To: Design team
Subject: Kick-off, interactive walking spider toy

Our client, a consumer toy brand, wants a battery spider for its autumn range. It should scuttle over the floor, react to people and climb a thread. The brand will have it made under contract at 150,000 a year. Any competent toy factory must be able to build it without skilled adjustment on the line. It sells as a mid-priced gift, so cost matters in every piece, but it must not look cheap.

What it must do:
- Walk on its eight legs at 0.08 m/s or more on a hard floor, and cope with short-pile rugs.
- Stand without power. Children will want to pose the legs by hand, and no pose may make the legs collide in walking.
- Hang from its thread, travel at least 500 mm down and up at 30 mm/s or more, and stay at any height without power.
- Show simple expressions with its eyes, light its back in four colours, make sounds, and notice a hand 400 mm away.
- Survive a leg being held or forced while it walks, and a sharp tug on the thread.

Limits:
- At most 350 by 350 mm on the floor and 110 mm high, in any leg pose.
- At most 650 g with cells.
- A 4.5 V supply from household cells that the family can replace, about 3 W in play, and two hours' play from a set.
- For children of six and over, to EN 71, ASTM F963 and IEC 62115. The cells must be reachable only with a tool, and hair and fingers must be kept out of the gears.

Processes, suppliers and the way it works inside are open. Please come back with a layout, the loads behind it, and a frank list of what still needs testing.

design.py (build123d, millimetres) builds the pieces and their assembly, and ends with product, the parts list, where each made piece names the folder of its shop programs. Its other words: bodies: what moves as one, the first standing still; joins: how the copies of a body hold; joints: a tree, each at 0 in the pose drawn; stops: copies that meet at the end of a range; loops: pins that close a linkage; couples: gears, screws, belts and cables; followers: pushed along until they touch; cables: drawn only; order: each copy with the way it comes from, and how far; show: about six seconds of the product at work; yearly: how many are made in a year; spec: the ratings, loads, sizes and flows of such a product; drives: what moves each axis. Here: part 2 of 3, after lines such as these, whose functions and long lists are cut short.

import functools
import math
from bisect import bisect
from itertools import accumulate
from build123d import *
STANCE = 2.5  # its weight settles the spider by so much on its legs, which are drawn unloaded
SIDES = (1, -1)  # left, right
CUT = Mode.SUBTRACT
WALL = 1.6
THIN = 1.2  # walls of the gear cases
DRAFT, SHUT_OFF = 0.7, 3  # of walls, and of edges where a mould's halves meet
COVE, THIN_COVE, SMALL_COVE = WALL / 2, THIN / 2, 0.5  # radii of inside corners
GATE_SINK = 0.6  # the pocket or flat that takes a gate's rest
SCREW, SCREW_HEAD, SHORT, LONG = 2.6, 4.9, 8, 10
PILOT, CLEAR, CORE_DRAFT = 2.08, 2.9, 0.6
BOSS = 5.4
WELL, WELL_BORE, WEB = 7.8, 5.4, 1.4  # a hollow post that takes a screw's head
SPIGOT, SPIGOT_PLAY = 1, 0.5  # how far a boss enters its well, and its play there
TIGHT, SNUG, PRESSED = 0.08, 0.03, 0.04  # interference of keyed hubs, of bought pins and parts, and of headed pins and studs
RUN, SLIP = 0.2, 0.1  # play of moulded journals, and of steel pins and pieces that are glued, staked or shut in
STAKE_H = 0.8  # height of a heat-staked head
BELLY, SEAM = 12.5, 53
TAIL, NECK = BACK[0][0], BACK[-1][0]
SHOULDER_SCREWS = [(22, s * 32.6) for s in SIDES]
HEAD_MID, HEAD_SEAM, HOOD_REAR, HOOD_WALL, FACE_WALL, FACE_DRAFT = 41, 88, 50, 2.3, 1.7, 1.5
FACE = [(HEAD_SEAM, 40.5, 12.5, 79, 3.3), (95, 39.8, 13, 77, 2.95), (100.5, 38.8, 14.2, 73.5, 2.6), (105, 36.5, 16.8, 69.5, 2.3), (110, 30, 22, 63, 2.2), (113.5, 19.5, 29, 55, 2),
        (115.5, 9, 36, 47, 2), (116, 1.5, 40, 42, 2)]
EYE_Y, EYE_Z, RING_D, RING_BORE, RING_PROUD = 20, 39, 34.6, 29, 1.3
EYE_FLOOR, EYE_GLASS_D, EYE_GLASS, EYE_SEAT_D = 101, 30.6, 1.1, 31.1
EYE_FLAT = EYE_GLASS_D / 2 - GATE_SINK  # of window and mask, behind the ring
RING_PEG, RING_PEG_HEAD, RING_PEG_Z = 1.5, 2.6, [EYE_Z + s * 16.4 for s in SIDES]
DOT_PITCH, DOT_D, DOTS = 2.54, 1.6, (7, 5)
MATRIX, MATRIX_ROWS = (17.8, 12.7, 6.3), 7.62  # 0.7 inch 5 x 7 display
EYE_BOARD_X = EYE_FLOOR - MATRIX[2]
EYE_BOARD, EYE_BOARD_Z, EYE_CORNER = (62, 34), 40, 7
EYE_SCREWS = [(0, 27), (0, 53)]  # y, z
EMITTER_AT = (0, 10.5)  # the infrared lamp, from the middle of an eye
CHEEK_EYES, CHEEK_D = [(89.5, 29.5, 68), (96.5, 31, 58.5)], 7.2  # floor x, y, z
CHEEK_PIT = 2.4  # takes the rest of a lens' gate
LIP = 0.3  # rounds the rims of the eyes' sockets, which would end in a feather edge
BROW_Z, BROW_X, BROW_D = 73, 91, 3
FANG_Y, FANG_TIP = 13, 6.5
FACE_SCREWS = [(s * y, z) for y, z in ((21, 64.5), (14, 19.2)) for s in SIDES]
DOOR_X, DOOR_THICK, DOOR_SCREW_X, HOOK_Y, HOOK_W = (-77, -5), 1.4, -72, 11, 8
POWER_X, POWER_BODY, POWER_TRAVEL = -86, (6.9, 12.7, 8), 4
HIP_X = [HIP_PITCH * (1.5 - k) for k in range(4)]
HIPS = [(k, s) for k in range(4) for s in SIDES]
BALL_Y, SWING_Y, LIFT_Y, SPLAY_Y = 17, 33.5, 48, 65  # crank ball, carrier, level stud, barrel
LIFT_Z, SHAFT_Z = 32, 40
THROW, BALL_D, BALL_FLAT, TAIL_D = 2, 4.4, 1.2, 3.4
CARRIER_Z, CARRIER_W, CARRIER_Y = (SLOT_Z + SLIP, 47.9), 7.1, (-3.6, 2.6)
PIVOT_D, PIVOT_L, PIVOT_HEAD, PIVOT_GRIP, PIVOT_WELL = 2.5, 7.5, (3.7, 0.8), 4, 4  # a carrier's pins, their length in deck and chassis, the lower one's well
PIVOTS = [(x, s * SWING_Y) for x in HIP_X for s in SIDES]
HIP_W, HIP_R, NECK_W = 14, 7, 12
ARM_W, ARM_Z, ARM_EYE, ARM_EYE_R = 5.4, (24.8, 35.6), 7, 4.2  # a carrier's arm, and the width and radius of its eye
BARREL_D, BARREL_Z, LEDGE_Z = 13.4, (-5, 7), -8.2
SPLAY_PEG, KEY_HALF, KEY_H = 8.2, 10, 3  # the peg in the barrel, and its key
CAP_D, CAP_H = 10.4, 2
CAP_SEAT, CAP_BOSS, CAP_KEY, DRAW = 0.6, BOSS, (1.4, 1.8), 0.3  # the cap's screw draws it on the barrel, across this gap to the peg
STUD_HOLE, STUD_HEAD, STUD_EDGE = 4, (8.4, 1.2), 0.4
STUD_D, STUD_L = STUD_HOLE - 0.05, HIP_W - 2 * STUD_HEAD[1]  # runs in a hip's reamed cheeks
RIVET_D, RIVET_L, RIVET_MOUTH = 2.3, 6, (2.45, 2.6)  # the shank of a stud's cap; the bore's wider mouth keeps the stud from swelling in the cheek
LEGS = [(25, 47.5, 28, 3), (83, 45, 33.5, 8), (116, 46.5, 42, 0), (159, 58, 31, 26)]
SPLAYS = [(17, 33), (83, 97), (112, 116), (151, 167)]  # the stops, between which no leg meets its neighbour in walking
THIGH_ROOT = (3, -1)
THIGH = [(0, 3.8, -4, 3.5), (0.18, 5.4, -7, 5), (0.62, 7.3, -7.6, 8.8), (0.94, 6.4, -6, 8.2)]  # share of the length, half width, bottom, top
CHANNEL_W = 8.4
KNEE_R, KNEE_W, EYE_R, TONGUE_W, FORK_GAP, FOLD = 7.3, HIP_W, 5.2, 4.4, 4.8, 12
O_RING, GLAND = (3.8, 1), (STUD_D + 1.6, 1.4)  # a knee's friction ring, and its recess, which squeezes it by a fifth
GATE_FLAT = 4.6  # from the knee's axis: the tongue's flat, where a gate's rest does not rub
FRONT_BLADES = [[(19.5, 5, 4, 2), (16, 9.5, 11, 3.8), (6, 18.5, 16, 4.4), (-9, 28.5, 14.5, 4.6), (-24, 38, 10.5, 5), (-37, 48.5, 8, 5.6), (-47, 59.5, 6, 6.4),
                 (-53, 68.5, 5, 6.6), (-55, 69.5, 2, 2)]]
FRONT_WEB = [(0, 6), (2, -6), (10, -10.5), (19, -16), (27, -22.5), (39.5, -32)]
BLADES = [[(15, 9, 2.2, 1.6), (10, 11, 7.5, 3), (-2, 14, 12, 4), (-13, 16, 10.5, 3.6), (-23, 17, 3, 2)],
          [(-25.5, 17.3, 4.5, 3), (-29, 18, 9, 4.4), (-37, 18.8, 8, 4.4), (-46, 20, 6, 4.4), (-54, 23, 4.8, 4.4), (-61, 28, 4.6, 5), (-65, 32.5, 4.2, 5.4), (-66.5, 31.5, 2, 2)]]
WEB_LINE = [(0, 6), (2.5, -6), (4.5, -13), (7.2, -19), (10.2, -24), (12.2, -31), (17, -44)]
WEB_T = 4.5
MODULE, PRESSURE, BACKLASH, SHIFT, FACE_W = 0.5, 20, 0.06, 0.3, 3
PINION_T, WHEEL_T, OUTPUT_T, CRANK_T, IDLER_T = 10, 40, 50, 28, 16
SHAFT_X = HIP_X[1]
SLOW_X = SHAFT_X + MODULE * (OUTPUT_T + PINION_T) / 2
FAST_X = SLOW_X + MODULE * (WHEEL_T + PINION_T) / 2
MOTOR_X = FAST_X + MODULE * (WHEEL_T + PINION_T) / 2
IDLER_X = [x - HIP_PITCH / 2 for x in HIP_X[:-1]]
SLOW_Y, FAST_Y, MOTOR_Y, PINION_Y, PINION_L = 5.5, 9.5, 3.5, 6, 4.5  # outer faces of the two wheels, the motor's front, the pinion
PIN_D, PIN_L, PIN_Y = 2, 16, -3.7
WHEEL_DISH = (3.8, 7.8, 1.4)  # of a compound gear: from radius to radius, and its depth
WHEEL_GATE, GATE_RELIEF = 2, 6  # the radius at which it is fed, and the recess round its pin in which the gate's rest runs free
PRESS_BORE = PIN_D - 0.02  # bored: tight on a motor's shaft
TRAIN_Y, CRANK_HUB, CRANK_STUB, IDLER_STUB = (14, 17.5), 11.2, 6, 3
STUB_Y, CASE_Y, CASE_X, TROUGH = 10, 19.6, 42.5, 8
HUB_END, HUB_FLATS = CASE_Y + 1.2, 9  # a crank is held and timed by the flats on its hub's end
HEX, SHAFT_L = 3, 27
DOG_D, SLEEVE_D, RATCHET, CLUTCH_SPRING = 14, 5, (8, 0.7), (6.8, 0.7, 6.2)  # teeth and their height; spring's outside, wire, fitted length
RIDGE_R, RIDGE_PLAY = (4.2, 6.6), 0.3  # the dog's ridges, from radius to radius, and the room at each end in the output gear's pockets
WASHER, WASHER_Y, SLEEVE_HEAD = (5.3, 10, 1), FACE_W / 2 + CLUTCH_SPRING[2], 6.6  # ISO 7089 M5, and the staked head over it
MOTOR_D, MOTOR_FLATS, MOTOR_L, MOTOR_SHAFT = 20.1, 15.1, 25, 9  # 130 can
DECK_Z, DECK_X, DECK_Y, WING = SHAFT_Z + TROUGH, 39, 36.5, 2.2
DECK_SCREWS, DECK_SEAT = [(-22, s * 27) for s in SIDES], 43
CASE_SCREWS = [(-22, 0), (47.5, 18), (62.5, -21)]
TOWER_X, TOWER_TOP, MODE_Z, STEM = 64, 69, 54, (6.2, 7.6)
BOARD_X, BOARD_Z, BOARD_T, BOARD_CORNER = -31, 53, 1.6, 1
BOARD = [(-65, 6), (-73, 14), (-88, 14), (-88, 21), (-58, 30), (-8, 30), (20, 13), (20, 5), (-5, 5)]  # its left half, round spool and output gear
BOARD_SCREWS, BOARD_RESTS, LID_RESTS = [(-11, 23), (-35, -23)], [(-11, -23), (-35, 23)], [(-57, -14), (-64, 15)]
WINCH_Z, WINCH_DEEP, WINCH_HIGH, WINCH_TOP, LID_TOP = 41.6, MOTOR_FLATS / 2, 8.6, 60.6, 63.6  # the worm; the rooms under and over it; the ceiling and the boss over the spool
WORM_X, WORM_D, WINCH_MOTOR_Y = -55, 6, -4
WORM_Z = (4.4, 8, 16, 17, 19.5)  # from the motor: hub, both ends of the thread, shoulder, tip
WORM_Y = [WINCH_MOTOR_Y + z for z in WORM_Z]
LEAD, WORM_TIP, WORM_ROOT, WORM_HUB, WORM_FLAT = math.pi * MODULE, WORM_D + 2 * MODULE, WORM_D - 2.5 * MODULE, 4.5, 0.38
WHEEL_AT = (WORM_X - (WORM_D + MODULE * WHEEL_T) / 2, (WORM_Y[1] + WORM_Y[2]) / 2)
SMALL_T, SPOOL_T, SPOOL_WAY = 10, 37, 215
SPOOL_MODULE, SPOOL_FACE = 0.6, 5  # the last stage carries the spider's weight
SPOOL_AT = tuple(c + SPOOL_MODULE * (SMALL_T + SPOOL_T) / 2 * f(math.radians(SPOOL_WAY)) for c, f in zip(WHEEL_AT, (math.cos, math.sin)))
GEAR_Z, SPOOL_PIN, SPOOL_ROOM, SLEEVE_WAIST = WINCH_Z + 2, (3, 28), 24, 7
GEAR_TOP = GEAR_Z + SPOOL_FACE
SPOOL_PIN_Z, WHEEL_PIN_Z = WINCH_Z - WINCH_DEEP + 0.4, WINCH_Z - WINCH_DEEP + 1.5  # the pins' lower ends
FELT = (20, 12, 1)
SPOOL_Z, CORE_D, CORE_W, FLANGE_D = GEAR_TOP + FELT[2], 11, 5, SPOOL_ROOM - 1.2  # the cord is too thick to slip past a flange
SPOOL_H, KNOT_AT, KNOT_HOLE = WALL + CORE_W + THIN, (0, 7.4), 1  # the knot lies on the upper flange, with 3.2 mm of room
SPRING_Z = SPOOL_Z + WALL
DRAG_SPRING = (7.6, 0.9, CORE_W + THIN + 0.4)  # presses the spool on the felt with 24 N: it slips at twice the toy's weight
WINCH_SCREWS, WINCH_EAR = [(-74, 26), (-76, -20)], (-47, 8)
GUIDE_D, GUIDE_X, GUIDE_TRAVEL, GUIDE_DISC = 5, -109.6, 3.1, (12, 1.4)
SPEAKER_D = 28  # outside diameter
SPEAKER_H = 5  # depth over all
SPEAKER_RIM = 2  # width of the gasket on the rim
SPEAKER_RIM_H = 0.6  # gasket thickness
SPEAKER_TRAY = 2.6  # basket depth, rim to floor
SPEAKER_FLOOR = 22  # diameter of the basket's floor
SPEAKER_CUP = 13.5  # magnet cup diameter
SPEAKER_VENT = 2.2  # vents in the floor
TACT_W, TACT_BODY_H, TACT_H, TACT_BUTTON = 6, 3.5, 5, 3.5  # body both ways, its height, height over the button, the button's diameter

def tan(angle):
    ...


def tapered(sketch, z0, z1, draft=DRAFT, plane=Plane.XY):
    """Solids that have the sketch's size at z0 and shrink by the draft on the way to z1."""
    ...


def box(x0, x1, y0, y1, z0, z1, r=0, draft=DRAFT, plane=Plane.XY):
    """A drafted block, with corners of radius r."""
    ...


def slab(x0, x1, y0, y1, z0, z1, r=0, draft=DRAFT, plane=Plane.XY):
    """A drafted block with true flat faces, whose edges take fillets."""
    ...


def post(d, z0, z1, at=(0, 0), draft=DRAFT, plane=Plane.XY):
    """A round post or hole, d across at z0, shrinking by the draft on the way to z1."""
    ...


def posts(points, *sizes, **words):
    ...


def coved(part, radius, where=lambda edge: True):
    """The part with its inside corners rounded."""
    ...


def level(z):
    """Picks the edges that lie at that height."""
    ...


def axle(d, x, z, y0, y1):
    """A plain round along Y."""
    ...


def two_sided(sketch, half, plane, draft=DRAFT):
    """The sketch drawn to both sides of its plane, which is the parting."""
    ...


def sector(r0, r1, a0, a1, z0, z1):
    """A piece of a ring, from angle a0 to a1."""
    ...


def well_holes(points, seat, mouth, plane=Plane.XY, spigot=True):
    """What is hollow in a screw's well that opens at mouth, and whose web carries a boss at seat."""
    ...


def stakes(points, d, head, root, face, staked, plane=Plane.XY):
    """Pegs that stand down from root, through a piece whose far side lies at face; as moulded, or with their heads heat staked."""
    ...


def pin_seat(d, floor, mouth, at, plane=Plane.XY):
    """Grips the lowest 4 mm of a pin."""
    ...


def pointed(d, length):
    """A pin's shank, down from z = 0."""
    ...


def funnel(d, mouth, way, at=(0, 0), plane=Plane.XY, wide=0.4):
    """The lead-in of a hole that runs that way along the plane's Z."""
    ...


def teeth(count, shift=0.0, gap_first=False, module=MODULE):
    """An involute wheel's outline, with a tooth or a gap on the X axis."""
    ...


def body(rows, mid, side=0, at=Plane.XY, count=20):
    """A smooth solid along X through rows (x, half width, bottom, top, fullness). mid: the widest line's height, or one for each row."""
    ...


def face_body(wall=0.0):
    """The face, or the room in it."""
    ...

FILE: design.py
def make_face_shell():
    eyes, across = [(s * EYE_Y, EYE_Z) for s in SIDES], Plane.YZ
    cheeks = [(x, (s * y, z)) for x, y, z in CHEEK_EYES for s in SIDES]
    tip = FACE[-1][0] + 2
    with BuildPart() as within:  # cups, tubes and bosses
        add(posts(eyes, RING_D + 2 * THIN, EYE_FLOOR - WALL, tip, draft=-FACE_DRAFT, plane=across))
        add([post(CHEEK_D + 2 * THIN, x - THIN, tip, at, -FACE_DRAFT, across) for x, at in cheeks])
        add(post(BROW_D + 2 * THIN, BROW_X, tip, (0, BROW_Z), -FACE_DRAFT, across))
        add(posts(FACE_SCREWS, BOSS, HEAD_SEAM - SPIGOT, tip, draft=-FACE_DRAFT, plane=across) + posts(EYE_SCREWS, BOSS, EYE_BOARD_X, tip, draft=-FACE_DRAFT, plane=across))
    with BuildPart() as face:
        add(face_body())
        add(face_body(FACE_WALL) - within.part, mode=CUT)
        add([post(6.4, 14.6, FANG_TIP, (HEAD_SEAM + 0.3, s * FANG_Y), 17) & box(HEAD_SEAM, tip, -30, 30, 0, 20, draft=0) for s in SIDES])
        add(posts(FACE_SCREWS, BOSS, HEAD_SEAM - SPIGOT, HEAD_SEAM + 1, draft=-FACE_DRAFT, plane=across))
        add(posts(eyes, RING_D, EYE_FLOOR, tip, draft=-FACE_DRAFT, plane=across), mode=CUT)
        fillet(face.edges(Select.LAST).filter_by(GeomType.BSPLINE), LIP)
        add([post(CHEEK_D, x, tip, at, -FACE_DRAFT, across) for x, at in cheeks] + [post(BROW_D + SLIP, BROW_X - 2, tip, (0, BROW_Z), -CORE_DRAFT, across)], mode=CUT)
        fillet(face.edges(Select.LAST).filter_by(GeomType.BSPLINE).filter_by(lambda e: abs(e.center().Y) > EYE_Y), LIP)
        add([post(CHEEK_PIT, x, x - GATE_SINK, at, plane=across) for x, at in cheeks], mode=CUT)
        for y, z in eyes:  # windows for the matrices and the infrared lamp
            add(box(y - MATRIX[0] / 2 - 1.3, y + MATRIX[0] / 2 + 1.3, z - MATRIX[1] / 2 - 1.3, z + MATRIX[1] / 2 + 1.3, EYE_FLOOR - 3, EYE_FLOOR + 1, draft=0,
                    plane=across), mode=CUT)
            add(post(3, EYE_FLOOR - 3, EYE_FLOOR + 1, (y + EMITTER_AT[0], z + EMITTER_AT[1]), 0, across), mode=CUT)
            add([post(RING_PEG + RUN, EYE_FLOOR - 3, EYE_FLOOR + 1, (y, high), 0, across) for high in RING_PEG_Z], mode=CUT)
        for y, z in FACE_SCREWS + EYE_SCREWS:
            skin = max(p.X for p, _ in face_body(FACE_WALL).find_intersection_points(Axis((0, y, z), (1, 0, 0))))
            add(post(PILOT, EYE_BOARD_X if (y, z) in EYE_SCREWS else HEAD_SEAM - SPIGOT, skin - 1, (y, z), CORE_DRAFT, across), mode=CUT)
    return face.part


@functools.cache
def make_left_eye_ring(staked=True):
    centre, across = (EYE_Y, EYE_Z), Plane.YZ
    with BuildPart() as ring:
        add(post(RING_D - SLIP, EYE_FLOOR, 125, centre, -FACE_DRAFT, across))
        add(post(RING_BORE, EYE_FLOOR - 1, 126, centre, -FACE_DRAFT, across), mode=CUT)
        add(Pos(RING_PROUD, 0.4, 0) * face_body(), mode=Mode.INTERSECT)
        fillet(ring.edges().filter_by(GeomType.BSPLINE).filter_by(lambda e: e.length > 8), 1.1)
        add(post(EYE_SEAT_D, EYE_FLOOR - 1, EYE_FLOOR + 2 * EYE_GLASS + RUN, centre, 0, across), mode=CUT)  # holds window and mask
        add(stakes([(EYE_Y, z) for z in RING_PEG_Z], RING_PEG, RING_PEG_HEAD, EYE_FLOOR + 0.5, EYE_FLOOR - WALL, staked, across))
    return ring.part


def make_right_eye_ring(staked=True):
    return mirror(make_left_eye_ring(staked), about=Plane.XZ)


def make_eye_window():
    """A flat on its rim keeps the gate's rest off the ring."""
    with BuildPart() as window:
        add(post(EYE_GLASS_D, 0, EYE_GLASS, draft=0))
        split(bisect_by=Plane.YZ.offset(EYE_FLAT), keep=Keep.BOTTOM)
    return window.part


def make_eye_mask():
    with BuildPart() as mask:
        add(make_eye_window())
        with BuildSketch():  # a collar round the matrix keys it in the face
            Rectangle(MATRIX[0] + 2.4, MATRIX[1] + 2.4)
            Rectangle(MATRIX[0] + 0.2, MATRIX[1] + 0.2, mode=CUT)
        extrude(amount=-WALL)
        with GridLocations(DOT_PITCH, DOT_PITCH, *DOTS):
            Cylinder(DOT_D / 2, 4, mode=CUT)
        with Locations(EMITTER_AT):
            Cylinder(1, 4, mode=CUT)
    return mask.part


def make_cheek_lens():
    with BuildPart() as lens:
        with BuildSketch(Plane.XZ):
            with BuildLine():
                rim = (CHEEK_D - SLIP) / 2
                Polyline((0, 1.9), (0, 0), (rim, 0), (rim, 1.1))
                TangentArc((0, 1.9), (rim, 1.1), tangent=(1, 0))
            make_face()
        revolve(axis=Axis.Z)
    return lens.part


def matrix_pins():
    """Numbered round the package, as on an LTP-757."""
    return [(-s * DOT_PITCH * (k - 2.5), s * MATRIX_ROWS / 2) for s in (-1, 1) for k in range(6)]


def make_eye_board():
    """Lies on z = 0 with the matrices above."""
    with BuildPart() as board:
        with BuildSketch() as outline:
            Rectangle(*EYE_BOARD)
            chamfer(outline.vertices(), EYE_CORNER)
            with Locations(*((y, z - EYE_BOARD_Z) for y, z in EYE_SCREWS)):
                Circle(CLEAR / 2, mode=CUT)
            with Locations(*((s * EYE_Y + x, EYE_Z - EYE_BOARD_Z + y) for s in SIDES for x, y in matrix_pins())):
                Circle(0.4, mode=CUT)
        extrude(amount=BOARD_T)
    return board.part


def board_outline():
    half = [(x - BOARD_X, y) for x, y in BOARD]
    return [(x, -y) for x, y in half] + half[::-1]


def make_main_board():
    with BuildPart() as board:
        with BuildSketch() as outline:
            Polygon(*board_outline(), align=None)
            fillet(outline.vertices(), BOARD_CORNER)
            with Locations(*((x - BOARD_X, y) for x, y in BOARD_SCREWS)):
                Circle(CLEAR / 2, mode=CUT)
        extrude(amount=BOARD_T)
    return board.part


# Hips and legs

def stud_recesses(plane, play=0.0):
    """The seats of a stud's two heads in a fork."""
    return [post(STUD_HEAD[0] + 0.8, s * (STUD_L / 2 + STUD_HEAD[1] + 1), s * (STUD_L - play) / 2, draft=0, plane=plane) for s in SIDES]


def cheeks(radius, width, plane):
    """The round boss of a hip or knee."""
    with BuildPart() as boss:
        add([post(2 * radius, 0, way * width / 2) for way in SIDES])
        fillet(boss.edges().filter_by(GeomType.CIRCLE).filter_by(lambda e: abs(e.center().Z) > 1), 1.3)
    return plane.location * boss.part


def make_stud():
    """The hollow half of a compression rivet, which passes right through a hip or knee."""
    with BuildPart() as stud:
        add([post(STUD_HEAD[0], 0, STUD_HEAD[1], draft=0), *pointed(STUD_D, STUD_L)])
        fillet(stud.edges().group_by(Axis.Z)[-1], STUD_EDGE)
        add([post(RIVET_D - PRESSED, -STUD_L, RIVET_L + 0.5 - STUD_L, draft=0), post(RIVET_MOUTH[0], -STUD_L, RIVET_MOUTH[1] - STUD_L, draft=0)], mode=CUT)
    return stud.part


def make_stud_cap():
    """The rivet's other head; its knurled shank is pressed into the stud."""
    with BuildPart() as cap:
        add([post(STUD_HEAD[0], 0, STUD_HEAD[1], draft=0), *pointed(RIVET_D, RIVET_L)])
        fillet(cap.edges().group_by(Axis.Z)[-1], STUD_EDGE)
    return cap.part


def make_carrier_pin():
    """Knurled under its head."""
    with BuildPart() as pin:
        add([post(PIVOT_HEAD[0], 0, PIVOT_HEAD[1], draft=0), *pointed(PIVOT_D, PIVOT_L)])
        fillet(pin.edges().group_by(Axis.Z)[-1], STUD_EDGE)
    return pin.part


def make_hip_cap():
    """Its rim on z = 0 presses the barrel on the hip block's ledge; a key keeps it from turning with the leg."""
    foot = CAP_SEAT + DRAW - BARREL_Z[1]
    with BuildPart() as cap:
        add([post(CAP_D, 0, CAP_H, draft=3), post(CAP_BOSS, 0, foot, draft=CORE_DRAFT)])
        add(box(RUN - SPLAY_PEG / 2, SPLAY_PEG / 2 - RUN, -CAP_KEY[0] / 2, CAP_KEY[0] / 2, 0, -CAP_KEY[1], draft=0))
        chamfer(cap.edges().group_by(Axis.Z)[0], 0.2)
        fillet(cap.edges().group_by(Axis.Z)[-1], 0.8)
        add(post(PILOT, foot, CAP_H - 1.1, draft=CORE_DRAFT), mode=CUT)
    return cap.part


def carrier_window():
    """The room in which a hip block's tail rocks; its middle lets the ball through."""
    with BuildSketch() as outline:
        with Locations((0, SHAFT_Z - 0.15)):
            RectangleRounded(TAIL_D + 0.3, 8.2, 0.3)
        with Locations((0, SHAFT_Z)):
            SlotOverall(BALL_D + 2.2, BALL_D + 0.15, rotation=90)
    return tapered(outline.sketch, -CARRIER_Y[1] - 0.2, 2 - CARRIER_Y[0], -CORE_DRAFT, Plane.XZ)[0]


def carrier_bores():
    """The lower and the upper pin's bore, each with its lead-in."""
    (low, high), d = CARRIER_Z, PIVOT_D + SLIP
    return [[post(d, mouth, floor, draft=0), funnel(d, mouth, way)] for mouth, floor, way in ((low, low + 8, 1), (high, SHAFT_Z + 3, -1))]


def make_carrier():
    """Swings about Z on two pins."""
    eye = (LIFT_Y - SWING_Y, LIFT_Z)
    with BuildSketch() as upright_:
        with Locations((sum(CARRIER_Y) / 2, sum(CARRIER_Z) / 2)):
            Rectangle(CARRIER_Y[1] - CARRIER_Y[0], CARRIER_Z[1] - CARRIER_Z[0])
        chamfer(upright_.vertices().group_by(Axis.X)[0], 0.8)
    with BuildSketch() as arm:
        Polygon((2, ARM_Z[0]), (6, ARM_Z[0]), (eye[0], LIFT_Z - ARM_EYE_R + 0.4), (eye[0], ARM_Z[1]), (2, ARM_Z[1]), align=None)
    with BuildPart() as carrier:
        add(two_sided(upright_.sketch, CARRIER_W / 2, Plane.YZ) + two_sided(arm.sketch, ARM_W / 2, Plane.YZ))
        add([post(2 * ARM_EYE_R, 0, s * ARM_EYE / 2, eye, plane=Plane.YZ) for s in SIDES])
        add([post(STUD_D - PRESSED, -ARM_EYE, ARM_EYE, eye, 0, Plane.YZ), *(funnel(STUD_D - PRESSED, s * ARM_EYE / 2, -s, eye, Plane.YZ, 0.3) for s in SIDES)], mode=CUT)
        add([carrier_window(), *sum(carrier_bores(), [])], mode=CUT)
    return carrier.part


def hip_slot():
    """The room of the carrier's arm, open below and toward the body."""
    return box(-(ARM_EYE + RUN) / 2, (ARM_EYE + RUN) / 2, -HIP_R - 2, 4.6, 4.6, -HIP_R - 3, draft=-DRAFT)


def cap_socket(top):
    """The room of a cap's boss and key in the peg."""
    y, half = SPLAY_Y - LIFT_Y, (CAP_KEY[0] + RUN) / 2
    return [post(CAP_BOSS + SLIP, CAP_SEAT, top, (0, y), -CORE_DRAFT), box(-SPLAY_PEG, SPLAY_PEG, y - half, y + half, BARREL_Z[1] - CAP_KEY[1] - DRAW, top, draft=0)]


def make_hip_block(reamed=True):
    """Rocks about X with both cheeks on its stud; the peg at +Y takes the leg, and the ball at -Y lies in the crank."""
    peg, ball, top = (0, SPLAY_Y - LIFT_Y), (BALL_Y - LIFT_Y, SHAFT_Z - LIFT_Z), BARREL_Z[1] - DRAW
    neck = ball[0] + 4.8
    with BuildSketch() as flank:
        with Locations((peg[1] - BARREL_D / 2 - 0.3, LEDGE_Z + 0.3)):
            RectangleRounded(6.5, 14, 1.5, align=(Align.MAX, Align.MIN))
    with BuildSketch() as tail:
        Polygon((neck, ball[1] - 2), (-9, 4.8), (-3, 4), (7.5, 4), (7.5, 5.6), (1, 8.4), (-6, 10.6), (-14, 10.5), (neck, ball[1] + 2), align=None)
    with BuildPart() as hip:
        add(cheeks(HIP_R, HIP_W, Plane.YZ))
        add(two_sided(flank.sketch, NECK_W / 2, Plane.YZ))
        extrude(Plane.YZ * tail.sketch, TAIL_D / 2, both=True)
        add(axle(TAIL_D - SLIP, 0, ball[1], ball[0], neck + 1))
        with Locations(Location((0, *ball), (0, 90, 0))):
            Sphere(BALL_D / 2)
        split(bisect_by=Plane.XZ.offset(BALL_FLAT - ball[0]), keep=Keep.BOTTOM)
        add([post(BARREL_D - 0.2, LEDGE_Z, BARREL_Z[0], peg, 0), box(0.4 - NECK_W / 2, NECK_W / 2 - 0.4, 7, peg[1], LEDGE_Z, BARREL_Z[0], draft=0)])
        add([post(SPLAY_PEG, LEDGE_Z + 1, top, peg, 0), Pos(*peg) * sector(3, 5.4, -90 - KEY_HALF, -90 + KEY_HALF, LEDGE_Z + 1, BARREL_Z[0] + KEY_H)])
        chamfer(hip.edges().filter_by(GeomType.CIRCLE).filter_by(lambda e: abs(e.center().Z - top) < 1e-6), 0.3)
        add([hip_slot(), *cap_socket(top + 1), *well_holes([peg], CAP_SEAT, LEDGE_Z, spigot=False), *stud_recesses(Plane.YZ, RUN)], mode=CUT)
        if reamed:
            add(post(STUD_HOLE, -HIP_W, HIP_W, draft=0, plane=Plane.YZ), mode=CUT)
    return hip.part


def thigh_line(leg):
    """The upper leg's own plane, with X from its root to the knee, and its length."""
    run, rise = LEGS[leg][1] - THIGH_ROOT[0], LEGS[leg][2] - THIGH_ROOT[1]
    return Plane((THIGH_ROOT[0], 0, THIGH_ROOT[1]), x_dir=(run, 0, rise), z_dir=(-rise, 0, run)), math.hypot(run, rise)


def knee_plane(leg):
    """Through the origin, square to the knee's axis, with X toward the hip and Y upward."""
    return Plane((0, 0, 0), x_dir=-thigh_line(leg)[0].x_dir, z_dir=(0, 1, 0))


def channel_core(leg):
    """The hollow under an upper leg, but for its roof; it slopes down clear of the knee."""
    _, reach, rise, _ = LEGS[leg]
    with BuildSketch(Plane.XZ) as knee:
        with Locations((reach, rise)):
            Polygon((-9, -5), (-3, -10.5), (5, -14), (5, 40), (-10, 40), align=None)
    with BuildPart() as core:
        add(box(BARREL_D / 2 + 1.2, reach - 1, -CHANNEL_W / 2, CHANNEL_W / 2, -20, 50, r=3))
        extrude(knee.sketch, CHANNEL_W, both=True, mode=CUT)
    return core.part.solid()


def upper_leg(leg):
    """The barrel stands on Z at the origin, and the leg rises along X."""
    _, reach, rise, _ = LEGS[leg]
    line, length = thigh_line(leg)
    knee = Pos(reach, 0, rise) * knee_plane(leg).location
    rows = [(share * length, half, low, high, (2.2, 2.8)) for share, half, low, high in THIGH]
    roof = [(x, 5.6, -60, high - 2, 2) for x, _, _, high, _ in [(-25, *rows[0][1:]), *rows[1:]]]
    with BuildSketch() as tongue:
        Circle(EYE_R)
        Rectangle(KNEE_R + 1.5, 2 * EYE_R, align=(Align.MIN, Align.CENTER))
    with BuildPart() as piece:
        add(body(rows, [low + 0.42 * (high - low) for _, _, low, high, _ in rows], at=line, count=12))
        barrel = post(BARREL_D, *BARREL_Z, draft=0)
        add(barrel.fillet(1.2, barrel.edges().group_by(Axis.Z)[-1]))
        add([post(BARREL_D + 0.6, BARREL_Z[0], -15, draft=0), *(post(2 * KNEE_R + 0.5, 0, s * 10, draft=-DRAFT, plane=Plane(knee)) for s in SIDES)], mode=CUT)
        extrude(knee * tongue.sketch, TONGUE_W / 2, both=True)
        split(bisect_by=Plane.YZ.offset(reach + GATE_FLAT), keep=Keep.BOTTOM)
        add(channel_core(leg) & body(roof, [high - 7 for _, _, _, high, _ in roof], at=line, count=10), mode=CUT)
        add([post(SPLAY_PEG + RUN, -10, 10, draft=0), post(CAP_D + 0.6, BARREL_Z[1], 30, draft=-DRAFT)], mode=CUT)
        add([post(STUD_D + RUN, -5, 5, draft=0, plane=Plane(knee)), post(GLAND[0], TONGUE_W / 2 - GLAND[1], 5, draft=0, plane=Plane(knee))], mode=CUT)
        for s in SIDES:  # the key's recess, for a left and for a right leg
            first, last = sorted(180 + s * (stop - 90) for stop in SPLAYS[leg])
            add(sector(2, 5.7, first - KEY_HALF, last + KEY_HALF, BARREL_Z[0] - 1, BARREL_Z[0] + KEY_H + DRAW), mode=CUT)
    return piece.part


def lift(up):
    """A hip block's angle with its crank at the bottom (leg up) or at the top (leg down)."""
    reach, high = LIFT_Y - BALL_Y, SHAFT_Z - LIFT_Z
    return math.degrees(math.atan2(high, reach) - math.asin((high + (-THROW if up else THROW)) / math.hypot(reach, high)))


def leg_down(leg):
    """Where a left knee lies while its foot is on the floor."""
    angle, reach, rise, _ = LEGS[leg]
    return Pos(0, 0, LIFT_Z) * Rot(lift(False), 0, 0) * Pos(0, SPLAY_Y - LIFT_Y) * Rot(0, 0, angle) * Pos(reach, 0, rise)


def fork_slot(leg):
    """The room of the tongue in a knee; its upper and lower faces are the stops."""
    rim = math.sqrt(KNEE_R ** 2 - EYE_R ** 2)
    edge = [(0, EYE_R + 0.3), (rim, EYE_R), (rim + 1.3, EYE_R + 3), (16, EYE_R + 4)]
    folded = [tuple(Vector(x, -y).rotate(Axis.Z, -FOLD))[:2] for x, y in edge]
    with BuildSketch() as room:
        Polygon((0, 0), *folded, *edge[::-1], align=None)
        Circle(EYE_R + 0.32)
    return Solid.extrude((knee_plane(leg).location * Pos(0, 0, -FORK_GAP / 2) * room.face()), (0, FORK_GAP, 0))


def lower_leg(leg):
    """The knee's axis is Y; each pair is just long enough to stand on the floor."""
    blades, web = (BLADES, WEB_LINE) if leg else (FRONT_BLADES, FRONT_WEB)
    turn = Rot(0, -LEGS[leg][3], 0)
    z, x, _, thick = blades[-1][-1]
    level, foot = ((leg_down(leg) * turn * Pos(x - thick / 2, 0, low)).position.Z for low in (0, z))
    stretch = lambda z: z if z > 0 else z * (level + STANCE - 0.4) / (level - foot)
    blades = [[(stretch(z), x, wide, thick) for z, x, wide, thick in rows] for rows in blades]
    web = [(x, stretch(z)) for x, z in web]
    spine = [(x - 0.6 * thick, z) for rows in blades for z, x, _, thick in rows if z > web[-1][1] + 3][1:]
    tip = blades[0][0]
    with BuildSketch() as rib:
        with BuildLine():
            Spline(*web[1:])
            Polyline(web[-1], *spine[::-1], web[0], web[1])
        make_face()
    down = Plane((0, 0, 0), x_dir=(0, 0, -1), z_dir=(1, 0, 0))
    hood = [(-4, 4.8, 3.5, 6.8, 3), (0, 5.6, 5.8, 9.2, 3), (tip[1] * 0.45, 4.6, tip[0] * 0.5, tip[0] * 0.5 + 3.4, 3), (tip[1] - 0.6, 1.5, tip[0] - 5.5, tip[0] - 2, 3)]
    with BuildPart() as piece:
        with Locations(turn):
            for rows in blades:
                add(body([(-z, wide / 2, x - thick, x, (2.2, 1.8)) for z, x, wide, thick in rows], [x - 0.62 * thick for _, x, _, thick in rows], at=down, count=4 * len(rows)))
            add(Solid.extrude(Plane.XZ.offset(WEB_T / 2).location * rib.face(), (0, WEB_T, 0)))
            add(body(hood, [(low + high) / 2 for _, _, low, high, _ in hood], count=8))
            if not leg:  # the stay from the boss to the front blade
                with BuildSketch(mode=Mode.PRIVATE) as stay:
                    Polygon((5, -5), (17, -4), (17, 4), (5, 5), align=None)
                add(Solid.extrude(Pos(0, 0, 0.8) * stay.face(), (0, 0, 1.4)))
        add(cheeks(KNEE_R, KNEE_W, Plane.XZ))
        add([fork_slot(leg), *stud_recesses(Plane.XZ), post(STUD_D - PRESSED, -KNEE_W, KNEE_W, draft=0, plane=Plane.XZ)], mode=CUT)
    return piece.part


def make_front_upper_leg():
    return upper_leg(0)


def make_second_upper_leg():
    return upper_leg(1)


def make_third_upper_leg():
    return upper_leg(2)


def make_rear_upper_leg():
    return upper_leg(3)


def make_front_lower_leg():
    return lower_leg(0)


def make_second_lower_leg():
    return lower_leg(1)


def make_third_lower_leg():
    return lower_leg(2)


def make_rear_lower_leg():
    return lower_leg(3)


# Walking drive

def drive_half(side):
    """What gear case and deck share: troughs, wells and half bearings on one side of the shafts."""
    z = lambda depth: SHAFT_Z + side * depth
    wheel, output = (MODULE * (count / 2 + 1) + 0.6 for count in (WHEEL_T, OUTPUT_T))
    can, inner, near, far = MOTOR_FLATS / 2 + 0.1, TRAIN_Y[0] - 2.1, SLOW_Y - FACE_W - PINION_L - 0.3, FAST_Y + 0.3
    deep = [(SHAFT_X - output, SHAFT_X + output, near, FACE_W / 2 + 1, output), (SLOW_X - wheel, FAST_X + 3.7, near, far, wheel),
            (FAST_X + 3, MOTOR_X + 4, MOTOR_Y + 1.9, far, wheel),
            (MOTOR_X - 4.5, MOTOR_X + 4, MOTOR_Y + 1.9, MOTOR_Y + MOTOR_SHAFT + 0.6, 4.5), (MOTOR_X - can, MOTOR_X + can, MOTOR_Y - MOTOR_L - 0.1, MOTOR_Y + 0.1, MOTOR_D / 2)]
    shallow = [(THIN - CASE_X, CASE_X - THIN, s * (TRAIN_Y[0] - 0.3), s * (TRAIN_Y[1] + 0.3), TROUGH) for s in SIDES]
    shallow += [(THIN - CASE_X, SLOW_X - 2.4, -inner, inner, TROUGH), (SLOW_X - 3, CASE_X - THIN, -inner, PIN_Y - 1.3, TROUGH)]
    with BuildPart() as half:
        add(slab(-CASE_X, CASE_X, -CASE_Y, CASE_Y, z(0), z(TROUGH + THIN)))
        add([slab(x0 - THIN - 0.1, x1 + THIN + 0.1, y0 - THIN - 0.2, y1 + THIN + 0.2, z(0), z(depth + THIN)) for x0, x1, y0, y1, depth in deep])
        add(coved(half.part, THIN_COVE), mode=Mode.REPLACE)
        fillet(half.edges().filter_by(level(z(output + THIN))), THIN + THIN_COVE)
        if side < 0:
            fillet(half.edges().filter_by(level(z(TROUGH + THIN))).filter_by(lambda e: abs(e.center().Y) > CASE_Y - 1 or e.center().X < 1 - CASE_X), THIN + THIN_COVE)
        for x0, x1, y0, y1, depth in shallow + deep:
            add(slab(x0, x1, y0, y1, z(-0.1), z(depth)), mode=CUT)
        thrust = [(FAST_X - 1.4, FAST_X + 4.2, 0.2, FAST_Y - FACE_W - PINION_L - 0.3), (SLOW_X - 2.4, SLOW_X + 1.6, SLOW_Y + 0.3, far + 0.3)]
        add([slab(*rib, z(0), z(wheel + 0.3), draft=-DRAFT) for rib in thrust])  # take the gears' end thrust
        add(coved(half.part, THIN_COVE), mode=Mode.REPLACE)
        if side > 0:  # the deck's wings, and the walls under them
            add([slab(-DECK_X, DECK_X, s * (CASE_Y - 1), s * reach, DECK_Z, end) for s in SIDES for reach, end in ((DECK_Y, DECK_Z + WING), (CASE_Y + 0.12, SHAFT_Z))])
            add(coved(half.part, THIN_COVE, lambda e: e.length > DECK_X), mode=Mode.REPLACE)
        bearings = outer_bearings()
        bearings += [axle(CRANK_STUB + RUN, x, SHAFT_Z, s * (STUB_Y - 0.5), s * TRAIN_Y[0]) for x in HIP_X for s in SIDES]
        bearings += [axle(IDLER_STUB + RUN, x, SHAFT_Z, s * (inner - 0.3), s * TRAIN_Y[0]) for x in IDLER_X for s in SIDES]
        bearings += [axle(PIN_D, x, SHAFT_Z, PIN_Y - 0.1, PIN_Y + PIN_L + 0.1) for x in (SLOW_X, FAST_X)]
        bearings += [axle(GATE_RELIEF, x, SHAFT_Z, y, y + 0.3 + GATE_SINK) for x, y in ((SLOW_X, SLOW_Y), (FAST_X, FAST_Y))]
        add([*bearings, axle(6.2, MOTOR_X, SHAFT_Z, MOTOR_Y - 1, MOTOR_Y + 3), motor_mouth(side)], mode=CUT)
    return half.part


def outer_bearings():
    return [axle(d + RUN, x, SHAFT_Z, s * TRAIN_Y[1], s * (CASE_Y + 1)) for d, places in ((CRANK_HUB, HIP_X), (IDLER_STUB, IDLER_X)) for x in places for s in SIDES]


def motor_mouth(side):
    """Lets the walking motor's rear bearing and terminals out of the case."""
    return box(MOTOR_X - 3.4, MOTOR_X + 3.4, MOTOR_Y - MOTOR_L - 4, MOTOR_Y - MOTOR_L + 0.5, SHAFT_Z - side * 0.1, SHAFT_Z + side * 8, draft=SHUT_OFF)

def make_gear_case():
    with BuildPart() as case:
        add(drive_half(-1))
        add([box(x - 3.2, x + 3.2, y - 3.2, y + 3.2, SHAFT_Z, SHAFT_Z - WEB, r=3) for x, y in CASE_SCREWS[1:]] + ear_webs(-1))
        add([post(BOSS, SHAFT_Z, SHAFT_Z - TROUGH - 0.5, CASE_SCREWS[0], -DRAFT), *posts(CASE_SCREWS[1:], BOSS, SHAFT_Z - 1, SHAFT_Z - 7.2)])
        add(coved(case.part, THIN_COVE, lambda e: e.is_closed and level(SHAFT_Z - TROUGH)(e)), mode=Mode.REPLACE)
        add(posts(CASE_SCREWS, BOSS, SHAFT_Z - 0.5, SHAFT_Z + SPIGOT, draft=0)[:2])
        for k, s in HIPS:  # timing notches: these cranks are laid in with their sockets down, the others with them up
            if foot_up(k, s):
                add(box(HIP_X[k] + 4.5, HIP_X[k] + 5.5, s * (TRAIN_Y[0] - 2.6), s * TRAIN_Y[0], SHAFT_Z + 0.1, SHAFT_Z - 0.6, draft=SHUT_OFF), mode=CUT)
        add(posts(CASE_SCREWS, PILOT, SHAFT_Z + SPIGOT, SHAFT_Z - TROUGH, draft=CORE_DRAFT), mode=CUT)
    return case.part


def ear_webs(side):
    """Ties the two screw ears beside the motor to the case."""
    (x0, y0), (x1, y1) = CASE_SCREWS[1:]
    return [box(CASE_X - 0.8, x0, MOTOR_Y + MOTOR_SHAFT + 1, y0 + 1.4, SHAFT_Z, SHAFT_Z + side * WEB, draft=0),
            box(MOTOR_X + MOTOR_FLATS / 2 + 0.5, x1, y1 - 1.8, y1 + 3.2, SHAFT_Z, SHAFT_Z + side * WEB, draft=0)]


def tower_mouth():
    """Opens the mode switch's tower in front and on the right, where an iron reaches the switch's pins."""
    return box(TOWER_X - STEM[0] / 2 + 0.7, TOWER_X + STEM[0], -STEM[1], STEM[1] / 2 - 0.7, MODE_Z - THIN, SHAFT_Z - 0.1, draft=-SHUT_OFF)


def make_deck():
    top = DECK_Z + THIN
    tx, ty = STEM[0] / 2, STEM[1] / 2
    with BuildPart() as deck:
        add(drive_half(1))
        add([*posts(DECK_SCREWS, BOSS, DECK_SEAT, DECK_Z + 0.5, draft=-DRAFT), post(WELL, SHAFT_Z, DECK_Z + 0.5, CASE_SCREWS[0], -DRAFT)])
        add(posts(BOARD_SCREWS, BOSS, BOARD_Z, top - 0.5, draft=-DRAFT) + posts(BOARD_RESTS, 3, BOARD_Z, top - 0.5, draft=-DRAFT))
        add(coved(deck.part, THIN_COVE, lambda e: e.is_closed), mode=Mode.REPLACE)
        add(posts(BOARD_SCREWS, BOSS, BOARD_Z + BOARD_T - SHORT - 0.4, DECK_Z + 0.5, draft=-DRAFT))
        add([post(WELL, SHAFT_Z, SHAFT_Z + SPIGOT + WEB, CASE_SCREWS[1], 0), post(6.4, SHAFT_Z, SHAFT_Z + WEB, CASE_SCREWS[2], 0), *ear_webs(1)])
        add(box(TOWER_X - tx - THIN, TOWER_X + tx + THIN, -ty - THIN, ty + THIN, TOWER_TOP, SHAFT_Z, draft=-DRAFT))  # holds the mode switch and guides the button
        grip = (TACT_W - SNUG) / 2
        add(box(TOWER_X - grip, TOWER_X + grip, -grip, grip, MODE_Z, MODE_Z + 3, draft=0), mode=CUT)
        add([box(TOWER_X - tx, TOWER_X + tx, -ty, ty, MODE_Z + 2.6, TOWER_TOP + 1, THIN_COVE, -DRAFT),
             box(TOWER_X - tx, TOWER_X + tx, -ty, ty, MODE_Z - THIN, SHAFT_Z - 1, THIN_COVE, -DRAFT), tower_mouth()], mode=CUT)
        add([box(TOWER_X + t * 1.7, TOWER_X + t * 2.8, s * 2.5, s * 3.7, MODE_Z - 2, MODE_Z + 3, draft=0) for s in SIDES for t in SIDES], mode=CUT)
        add(posts(PIVOTS, BOSS, DECK_Z + PIVOT_GRIP, DECK_Z + 0.5, draft=-DRAFT))
        add(posts(PIVOTS, PIVOT_D - PRESSED, DECK_Z - 1, top + 3, draft=0) + posts(SHOULDER_SCREWS, CLEAR, DECK_Z - 1, top + 3, draft=0), mode=CUT)
        add(posts(PIVOTS, PIVOT_D + SLIP, DECK_Z + PIVOT_GRIP, DECK_Z + 2, draft=4), mode=CUT)  # the pins' lead-in
        add(posts(DECK_SCREWS, PILOT, DECK_SEAT, BOARD_Z, draft=CORE_DRAFT) + posts(BOARD_SCREWS, PILOT, BOARD_Z, DECK_SEAT, draft=CORE_DRAFT), mode=CUT)
        add(well_holes(CASE_SCREWS[:2], SHAFT_Z + SPIGOT, top) + [post(CLEAR, SHAFT_Z - 1, top, CASE_SCREWS[2], 0)], mode=CUT)
    return deck.part


def make_crank_gear():
    """Along Z from the spider's middle; the socket at +Y takes a hip block's ball."""
    socket = BALL_D + SLIP
    with BuildPart() as crank:
        extrude(Pos(0, 0, TRAIN_Y[0]) * teeth(CRANK_T), TRAIN_Y[1] - TRAIN_Y[0], dir=(0, 0, 1))
        add([post(CRANK_HUB, TRAIN_Y[1], HUB_END, draft=0), post(CRANK_STUB, TRAIN_Y[0], STUB_Y, draft=0)])
        add([box(s * HUB_FLATS / 2, s * CRANK_HUB, -CRANK_HUB, CRANK_HUB, CASE_Y, HUB_END + 1, draft=0) for s in SIDES], mode=CUT)
        add([post(socket, BALL_Y - BALL_FLAT - 1.1, HUB_END, (0, THROW), 0), funnel(socket, HUB_END, -1, (0, THROW), wide=0.6), post(2.6, BALL_Y - 2, HUB_END, (0, -3.1), 0)], mode=CUT)
        add(tapered(hexagon(HEX - TIGHT), STUB_Y, SHAFT_L / 2, 0), mode=CUT)
    return crank.part


def make_idler():
    with BuildPart() as idler:
        extrude(Pos(0, 0, TRAIN_Y[0]) * teeth(IDLER_T, gap_first=True), TRAIN_Y[1] - TRAIN_Y[0], dir=(0, 0, 1))
        add(post(IDLER_STUB, TRAIN_Y[0] - 2.1, CASE_Y, draft=0))
    return idler.part


def dished(piece_top, r0, r1, deep, draft=0):
    """The recess that thins a wheel's web."""
    return post(2 * r1, piece_top + 1, piece_top - deep, draft=draft) - post(2 * r0, piece_top + 2, piece_top - deep - 1, draft=-draft)


def make_compound_gear():
    with BuildPart() as gear:
        extrude(teeth(WHEEL_T, -SHIFT), FACE_W, dir=(0, 0, -1))
        extrude(Pos(0, 0, -FACE_W) * teeth(PINION_T, SHIFT, True), PINION_L, dir=(0, 0, -1))
        add([dished(0, *WHEEL_DISH), post(PIN_D + 0.1, 1, -10, draft=0)], mode=CUT)
    return gear.part


def ratchet(z, play=0.0):
    """A ring of ridges with 45 degree flanks, standing on z; play lengthens them at both ends."""
    (count, high), inner, outer = RATCHET, RIDGE_R[0] - play, RIDGE_R[1] + play
    with BuildSketch(Plane.YZ.offset(inner)) as ridge:
        Polygon((-high - 0.7, z - 0.2), (high + 0.7, z - 0.2), (0.5, z + high), (-0.5, z + high), align=None)
    return [Rot(0, 0, 360 * k / count) * Solid.extrude(ridge.sketch.face(), (outer - inner, 0, 0)) for k in range(count)]


def make_output_gear():
    """Runs free on the clutch dog, whose ridges lie in its face."""
    with BuildPart() as gear:
        extrude(Pos(0, 0, -FACE_W / 2) * teeth(OUTPUT_T, -SHIFT), FACE_W, dir=(0, 0, 1))
        add([*ratchet(-FACE_W / 2, RIDGE_PLAY), dished(FACE_W / 2, 4.4, 10.2, 1.2), post(SLEEVE_D + RUN, -3, 3, draft=0)], mode=CUT)
    return gear.part


def hexagon(flats):
    with BuildSketch() as outline:
        RegularPolygon(flats / 2, 6, major_radius=False)
    return outline.sketch


def make_clutch_dog(staked=True):
    """Its sleeve passes through gear, spring and washer, and is heat staked over them."""
    journal, face, bore = FACE_W / 2 + 1.2, WASHER_Y + WASHER[2], hexagon(HEX - TIGHT)
    spread = (math.pi * SLEEVE_HEAD ** 2 / 4 - bore.area) / (math.pi * SLEEVE_D ** 2 / 4 - bore.area)
    end = face + STAKE_H * (1 if staked else spread * 1.2)
    with BuildPart() as dog:
        add([post(DOG_D, -FACE_W / 2, -FACE_W / 2 - 2, draft=0), post(CRANK_STUB, -FACE_W / 2, GATE_SINK - STUB_Y), *ratchet(-FACE_W / 2)])
        add([post(SLEEVE_D, -FACE_W / 2, journal, draft=0), post(SLEEVE_D, journal, end, draft=CORE_DRAFT)])
        if staked:
            add(post(SLEEVE_HEAD, face, end, draft=0))
        add(tapered(bore, 0, -STUB_Y, 0) + tapered(bore, 0, end + 1, -CORE_DRAFT), mode=CUT)
    return dog.part


def coil(outside, wire, length):
    with BuildPart() as spring:
        add(post(outside, 0, length, draft=0))
        add(post(outside - 2 * wire, 0, length, draft=0), mode=CUT)
    return spring.part


def make_clutch_spring():
    return coil(*CLUTCH_SPRING)


def make_cross_shaft():
    with BuildPart() as shaft:
        with BuildSketch():
            RegularPolygon(HEX / 2, 6, major_radius=False)
        extrude(amount=SHAFT_L / 2, both=True)
    return shaft.part


def make_pinion():
    with BuildPart() as pinion:
        extrude(teeth(PINION_T, SHIFT), PINION_L, dir=(0, 0, 1))
        add(post(PRESS_BORE, -1, 6, draft=0), mode=CUT)
    return pinion.part


# Winch

def cord_mouth():
    return box(SPOOL_AT[0] - 16, SPOOL_AT[0] - 8, 0, 7, WINCH_Z - 0.1, SPRING_Z + CORE_W, draft=SHUT_OFF)


def worm_bearing():
    return axle(2 + RUN, WORM_X, WINCH_Z, WORM_Y[3], WORM_Y[3] + 4)


def winch_mouth(side):
    """Lets the winch motor's rear bearing and terminals out of the case."""
    return box(WORM_X - 8, WORM_X + 8, WINCH_MOTOR_Y - MOTOR_L - 4, WINCH_MOTOR_Y - MOTOR_L + 0.5, WINCH_Z - side * 0.1, WINCH_Z + side * 3.4, draft=SHUT_OFF)


def winch_half(side):
    """What the winch's case and lid share: rooms for motor, worm, gears and spool on one side of the worm."""
    z, can = lambda depth: WINCH_Z + side * depth, MOTOR_D / 2 + 0.1
    wheel, spool = (WINCH_HIGH, WINCH_TOP - WINCH_Z) if side > 0 else (WINCH_DEEP, WINCH_DEEP)
    rooms = [(WORM_X - can, WORM_X + can, WINCH_MOTOR_Y - MOTOR_L - 0.1, WINCH_MOTOR_Y + 0.1, WINCH_DEEP),
             (WORM_X - 5, WORM_X + 4.2, WINCH_MOTOR_Y + 1.6, WORM_Y[3] + 0.1, 4.2),
             (WHEEL_AT[0] - 11.2, WHEEL_AT[0] + 11.2, WINCH_MOTOR_Y + 1.4, WHEEL_AT[1] + 11.4, wheel)]
    in_cleft = lambda x, y, _: WINCH_SCREWS[1][0] + 3 < x < WORM_X - can - THIN and y < WINCH_MOTOR_Y + 0.5  # between spool and motor
    with BuildPart() as half:
        add([slab(x0 - THIN, x1 + THIN, y0 - THIN - 0.2, y1 + THIN + 0.2 + (depth < 5), z(0), z(depth + THIN)) for x0, x1, y0, y1, depth in rooms])
        add(coved(half.part, THIN_COVE), mode=Mode.REPLACE)
        add(post(SPOOL_ROOM + 2 * THIN, z(0), z(spool + THIN), SPOOL_AT))
        for x, y in WINCH_SCREWS:  # ears
            add(slab(x - 4, x + 4, y + math.copysign(4, y), math.copysign(8, y), z(0), z(WEB), r=1, draft=0))
        add(slab(WORM_X + 4.6, WINCH_EAR[0] + 3.3, WINCH_EAR[1] - 3.4, WINCH_EAR[1] + 3.4, z(0), z(WEB), r=1, draft=0))
        add([*(slab(x0, x1, y0, y1, z(-0.1), z(depth)) for x0, x1, y0, y1, depth in rooms), post(SPOOL_ROOM, z(-0.1), z(spool), SPOOL_AT)], mode=CUT)
        add(coved(half.part, THIN_COVE, lambda e: not in_cleft(*e.center())), mode=Mode.REPLACE)
        if side > 0:
            fillet(half.edges().filter_by(level(z(spool + THIN))), THIN + THIN_COVE)
        add([axle(6.2, WORM_X, WINCH_Z, WINCH_MOTOR_Y - 1, WORM_Y[0]), worm_bearing(), winch_mouth(side)], mode=CUT)
    return half.part


def make_winch_case():
    floor = WINCH_Z - WINCH_DEEP
    with BuildPart() as case:
        add(winch_half(-1))
        add([post(5.6, GEAR_Z - 0.1, floor - 0.5, SPOOL_AT, -DRAFT), post(4.6, WINCH_Z - FACE_W / 2 - 0.1, floor - 0.5, WHEEL_AT, -DRAFT)])
        add(post(2, BELLY + WALL + POWER_BODY[2] + 0.1, floor - 0.5, (POWER_X + 2.2, 2.3), -DRAFT))  # backs the power switch
        add(post(3, BELLY + WALL + 3.6, floor - 0.5, (DOOR_SCREW_X, 0), -DRAFT))  # and the door's nut
        add(coved(case.part, THIN_COVE, lambda e: e.is_closed), mode=Mode.REPLACE)
        add(post(BOSS, WINCH_Z - 1, WINCH_Z - 7.2, WINCH_EAR))
        add([*pin_seat(SPOOL_PIN[0], SPOOL_PIN_Z, GEAR_Z, SPOOL_AT), *pin_seat(PIN_D, WHEEL_PIN_Z, WINCH_Z, WHEEL_AT),
             post(PILOT, WINCH_Z, floor, WINCH_EAR, CORE_DRAFT)], mode=CUT)
        add(posts(WINCH_SCREWS, CLEAR, WINCH_Z + 1, floor, draft=0), mode=CUT)
    return case.part


def make_winch_lid():
    """Holds the upper ends of both pins, and keeps both gears down."""
    ceiling = WINCH_Z + WINCH_HIGH
    spool_foot, wheel_foot = SPRING_Z + DRAG_SPRING[2] + WASHER[2] + STAKE_H + 0.3, GEAR_TOP + 0.5
    with BuildPart() as lid:
        add(winch_half(1))
        add([post(6, spool_foot, WINCH_TOP + 0.5, SPOOL_AT, -DRAFT), post(6, WINCH_TOP + 0.5, LID_TOP, SPOOL_AT)])
        add(posts(WINCH_SCREWS, BOSS, WINCH_Z + 1, WINCH_Z + 7.8) + posts(LID_RESTS, 3, BOARD_Z, ceiling + 0.1, draft=-DRAFT))
        add(coved(lid.part, THIN_COVE, lambda e: e.is_closed), mode=Mode.REPLACE)
        add([post(4, wheel_foot, ceiling + 0.5, WHEEL_AT, -DRAFT), post(4.4, ceiling + 0.5, BOARD_Z - 0.2, WHEEL_AT)])
        for d, at, foot, end in ((SPOOL_PIN[0], SPOOL_AT, spool_foot, SPOOL_PIN_Z + SPOOL_PIN[1] + SLIP), (PIN_D, WHEEL_AT, wheel_foot, WHEEL_PIN_Z + PIN_L + RUN)):
            add([post(d + SLIP, foot, end, at, 0), funnel(d + SLIP, foot, 1, at, wide=0.3)], mode=CUT)
        add([cord_mouth(), post(CLEAR, WINCH_Z - 1, WINCH_Z + 3, WINCH_EAR, 0), *posts(WINCH_SCREWS, PILOT, WINCH_Z, WINCH_Z + 8, draft=CORE_DRAFT)], mode=CUT)
    return lid.part


def make_worm():
    """Single start, right hand, along Z from the winch motor's front."""
    hub, start, stop, end, tip = WORM_Z
    with BuildSketch(Plane.XZ) as groove:
        Polygon(*((r, s * (WORM_FLAT / 2 + (r - WORM_ROOT / 2) * tan(PRESSURE)))
                  for r, s in ((WORM_ROOT / 2, -1), (WORM_TIP / 2 + 0.1, -1), (WORM_TIP / 2 + 0.1, 1), (WORM_ROOT / 2, 1))), align=None)
    one_turn = Solid.sweep(groove.sketch.face(), Wire(Edge.make_helix(LEAD, LEAD, WORM_ROOT / 2)), is_frenet=True)
    with BuildPart() as worm:
        add(post(WORM_TIP, start, stop, draft=0))
        for k in range(-4, 4):
            add(Pos(0, 0, (start + stop) / 2 + (k + 0.5) * LEAD) * one_turn, mode=CUT)
        add([post(WORM_HUB, hub, end, draft=0), post(PIN_D, end, tip, draft=0)])
        add(post(PRESS_BORE, hub, MOTOR_SHAFT + 0.6, draft=0), mode=CUT)
    return worm.part


def make_worm_wheel():
    with BuildPart() as wheel:
        extrude(Pos(0, 0, -FACE_W / 2) * teeth(WHEEL_T), FACE_W, dir=(0, 0, 1))
        extrude(Rot(0, 0, SPOOL_WAY) * Pos(0, 0, FACE_W / 2) * teeth(SMALL_T, SHIFT, True, SPOOL_MODULE), SPOOL_FACE + 0.8, dir=(0, 0, 1))
        add([Rot(180, 0, 0) * dished(FACE_W / 2, 4, 7.8, 1.2), post(PIN_D + 0.1, -3, 9, draft=0)], mode=CUT)
    return wheel.part


def make_spool_gear(staked=True):
    """Drives the spool through the felt. Its sleeve passes through spool, spring and washer, and is heat staked over them."""
    journal, face, bore = SPRING_Z - GEAR_Z + 0.4, SPRING_Z - GEAR_Z + DRAG_SPRING[2] + WASHER[2], SPOOL_PIN[0] + SLIP
    spread = (SLEEVE_HEAD ** 2 - bore ** 2) / (SLEEVE_D ** 2 - bore ** 2)
    end = face + STAKE_H * (1 if staked else spread * 1.2)
    with BuildPart() as gear:
        extrude(Rot(0, 0, SPOOL_WAY + 180) * teeth(SPOOL_T, -SHIFT, module=SPOOL_MODULE), SPOOL_FACE, dir=(0, 0, 1))
        add(post(FELT[1] - RUN, SPOOL_FACE, SPOOL_FACE + FELT[2] / 2, draft=0))  # centres the felt
        add([post(SLEEVE_D, SPOOL_FACE, journal, draft=0), post(SLEEVE_D, journal, end, draft=CORE_DRAFT)])
        if staked:
            add(post(SLEEVE_HEAD, face, end, draft=0))
        add([post(bore, SLEEVE_WAIST, -1, draft=-CORE_DRAFT), post(bore, SLEEVE_WAIST, end + 1, draft=-CORE_DRAFT), funnel(bore + 0.1, 0, 1)], mode=CUT)
        add(Rot(180, 0, 0) * dished(0, 4, 8.5, SPOOL_FACE - 2, DRAFT), mode=CUT)
    return gear.part


def make_drag_washer():
    with BuildPart() as washer:
        add(post(FELT[0], 0, FELT[2], draft=0))
        add(post(FELT[1], 0, FELT[2], draft=0), mode=CUT)
    return washer.part


def make_spool():
    """Its lower flange lies on the felt at z = 0, and the spring stands in its core."""
    with BuildPart() as spool:
        add([post(FLANGE_D, 0, WALL, draft=0), post(CORE_D, WALL, SPOOL_H, draft=0), post(FLANGE_D, SPOOL_H - THIN, SPOOL_H, draft=0)])
        add([post(DRAG_SPRING[0] + 0.6, WALL, SPOOL_H + 0.1, draft=-DRAFT), post(SLEEVE_D + RUN, -1, WALL + 1, draft=0)], mode=CUT)
        add(post(KNOT_HOLE, SPOOL_H - THIN - 0.5, SPOOL_H + 1, KNOT_AT, 0), mode=CUT)
    return spool.part


def make_drag_spring():
    return coil(*DRAG_SPRING)


def make_cord_guide():
    """Along Z from its disc, which presses the stop switch when the hanger comes home."""
    collar = TAIL - GUIDE_TRAVEL - GUIDE_X
    with BuildPart() as guide:
        add([post(GUIDE_DISC[0], 0, GUIDE_DISC[1], draft=0), post(GUIDE_D, 0, collar, draft=0), post(GUIDE_D + 3, collar, collar - 1.6, draft=0)])
        fillet(guide.edges().group_by(Axis.Z)[0], 0.7)
        add(post(2.4, GUIDE_DISC[1] + 1, collar - 3, draft=0), mode=CUT)
    return guide.part


def make_hanger():
    """A hook that hangs below the cord's eye at the origin."""
    with BuildPart() as hanger:
        with BuildSketch():
            with Locations((0, -18)):
                Circle(11)
                Circle(6, mode=CUT)
                Polygon((0, 0), (14, -3), (12, 9), align=None, mode=CUT)
            with Locations((0, -6.5)):
                Rectangle(3.6, 8)
            Circle(3.4)
            Circle(1, mode=CUT)
        extrude(amount=2, both=True)
        fillet(hanger.edges().filter_by(Axis.Z).filter_by(lambda e: e.center().X > 2 and e.center().Y < -8), 1)
    return hanger.part


# Bought parts

def make_motor():
    with BuildPart() as motor:
        for less, top, length in ((0, 0, MOTOR_L - 5), (1, 5 - MOTOR_L, 5)):  # the can and its end cap
            with BuildSketch(Plane.XY.offset(top)):
                Circle((MOTOR_D - less) / 2)
                Rectangle(MOTOR_D + 1, MOTOR_FLATS - less, mode=Mode.INTERSECT)
            extrude(amount=-length)
        fillet(motor.faces().sort_by(Axis.Z)[-1].edges(), 0.9)
        add([post(6.1, 0, 1.6, draft=0), post(6.1, -MOTOR_L, -MOTOR_L - 1.5, draft=0)])
        add(post(PIN_D + 0.04, 2, -2.6, draft=0), mode=CUT)
        with Locations((-6.6, 0, -MOTOR_L - 1.5), (6.6, 0, -MOTOR_L - 1.5)):
            Box(0.4, 2, 3)
    return motor.part


def make_motor_shaft():
    with BuildPart() as shaft:
        add(post(PIN_D, -2.5, MOTOR_SHAFT, draft=0))
        chamfer(shaft.edges().group_by(Axis.Z)[-1], 0.2)
    return shaft.part


def make_capacitor():
    """Lies across a motor's terminals, in the motor's own coordinates."""
    with BuildPart() as capacitor:
        with Locations(Location((0, 0, -MOTOR_L - 2.6), (0, 90, 0))):
            Cylinder(0.25, 12.8)
            Cylinder(0.9, 3.8)
    return capacitor.part


def make_speaker_basket():
    a, b, g = SPEAKER_D / 2 - SPEAKER_RIM - 0.8, SPEAKER_FLOOR / 2, -SPEAKER_RIM_H
    with BuildPart() as basket:
        with BuildSketch(Plane.XZ):  # 0.5 mm sheet, pressed to a tray with a flat rim
            with BuildLine():
                Polyline((0, -SPEAKER_TRAY), (b, -SPEAKER_TRAY), (a, g), (SPEAKER_D / 2, g), (SPEAKER_D / 2, g - 0.5), (a + 0.5, g - 0.5),
                         (b + 0.4, -SPEAKER_TRAY - 0.5), (0, -SPEAKER_TRAY - 0.5), close=True)
            make_face()
        revolve(axis=Axis.Z)
        with PolarLocations((SPEAKER_CUP + SPEAKER_FLOOR) / 4, 6):
            Cylinder(SPEAKER_VENT / 2, 100, mode=CUT)
        with Locations((0, 0, -SPEAKER_H)):
            Cylinder(SPEAKER_CUP / 2, SPEAKER_H - SPEAKER_TRAY, align=(Align.CENTER, Align.CENTER, Align.MIN))  # the magnet in its cup
        fillet(basket.edges().group_by(Axis.Z)[0], 0.5)
    return basket.part


def make_speaker_cone():
    a, g, c = SPEAKER_D / 2 - SPEAKER_RIM, -SPEAKER_RIM_H, SPEAKER_CUP * 0.36
    roll, low = 0.07 * SPEAKER_D, -SPEAKER_TRAY + 0.6
    with BuildPart() as cone:
        with BuildSketch(Plane.XZ):  # rim, roll, cone and dome: one curve drawn twice, 0.25 mm apart
            with BuildLine():
                for up in (0, 0.25):
                    Line((a - 0.02, g + up), (a - 0.8, g + up))
                    ThreePointArc((a - 0.8, g + up), (a - 0.8 - roll / 2, g + up + 0.1 * roll), (a - 0.8 - roll, g + up))
                    Line((a - 0.8 - roll, g + up), (c, low + up))
                    ThreePointArc((c, low + up), (c / 2, low + up + 0.19 * c), (0, low + up + 0.25 * c))
                Line((a - 0.02, g), (a - 0.02, g + 0.25))
                Line((0, low + 0.25 * c), (0, low + 0.25 * c + 0.25))
            make_face()
        revolve(axis=Axis.Z)
    return cone.part


def make_speaker_gasket():
    with BuildPart() as gasket:
        Cylinder(SPEAKER_D / 2, SPEAKER_RIM_H, align=(Align.CENTER, Align.CENTER, Align.MAX))
        Cylinder(SPEAKER_D / 2 - SPEAKER_RIM, SPEAKER_RIM_H, align=(Align.CENTER, Align.CENTER, Align.MAX), mode=CUT)
    return gasket.part
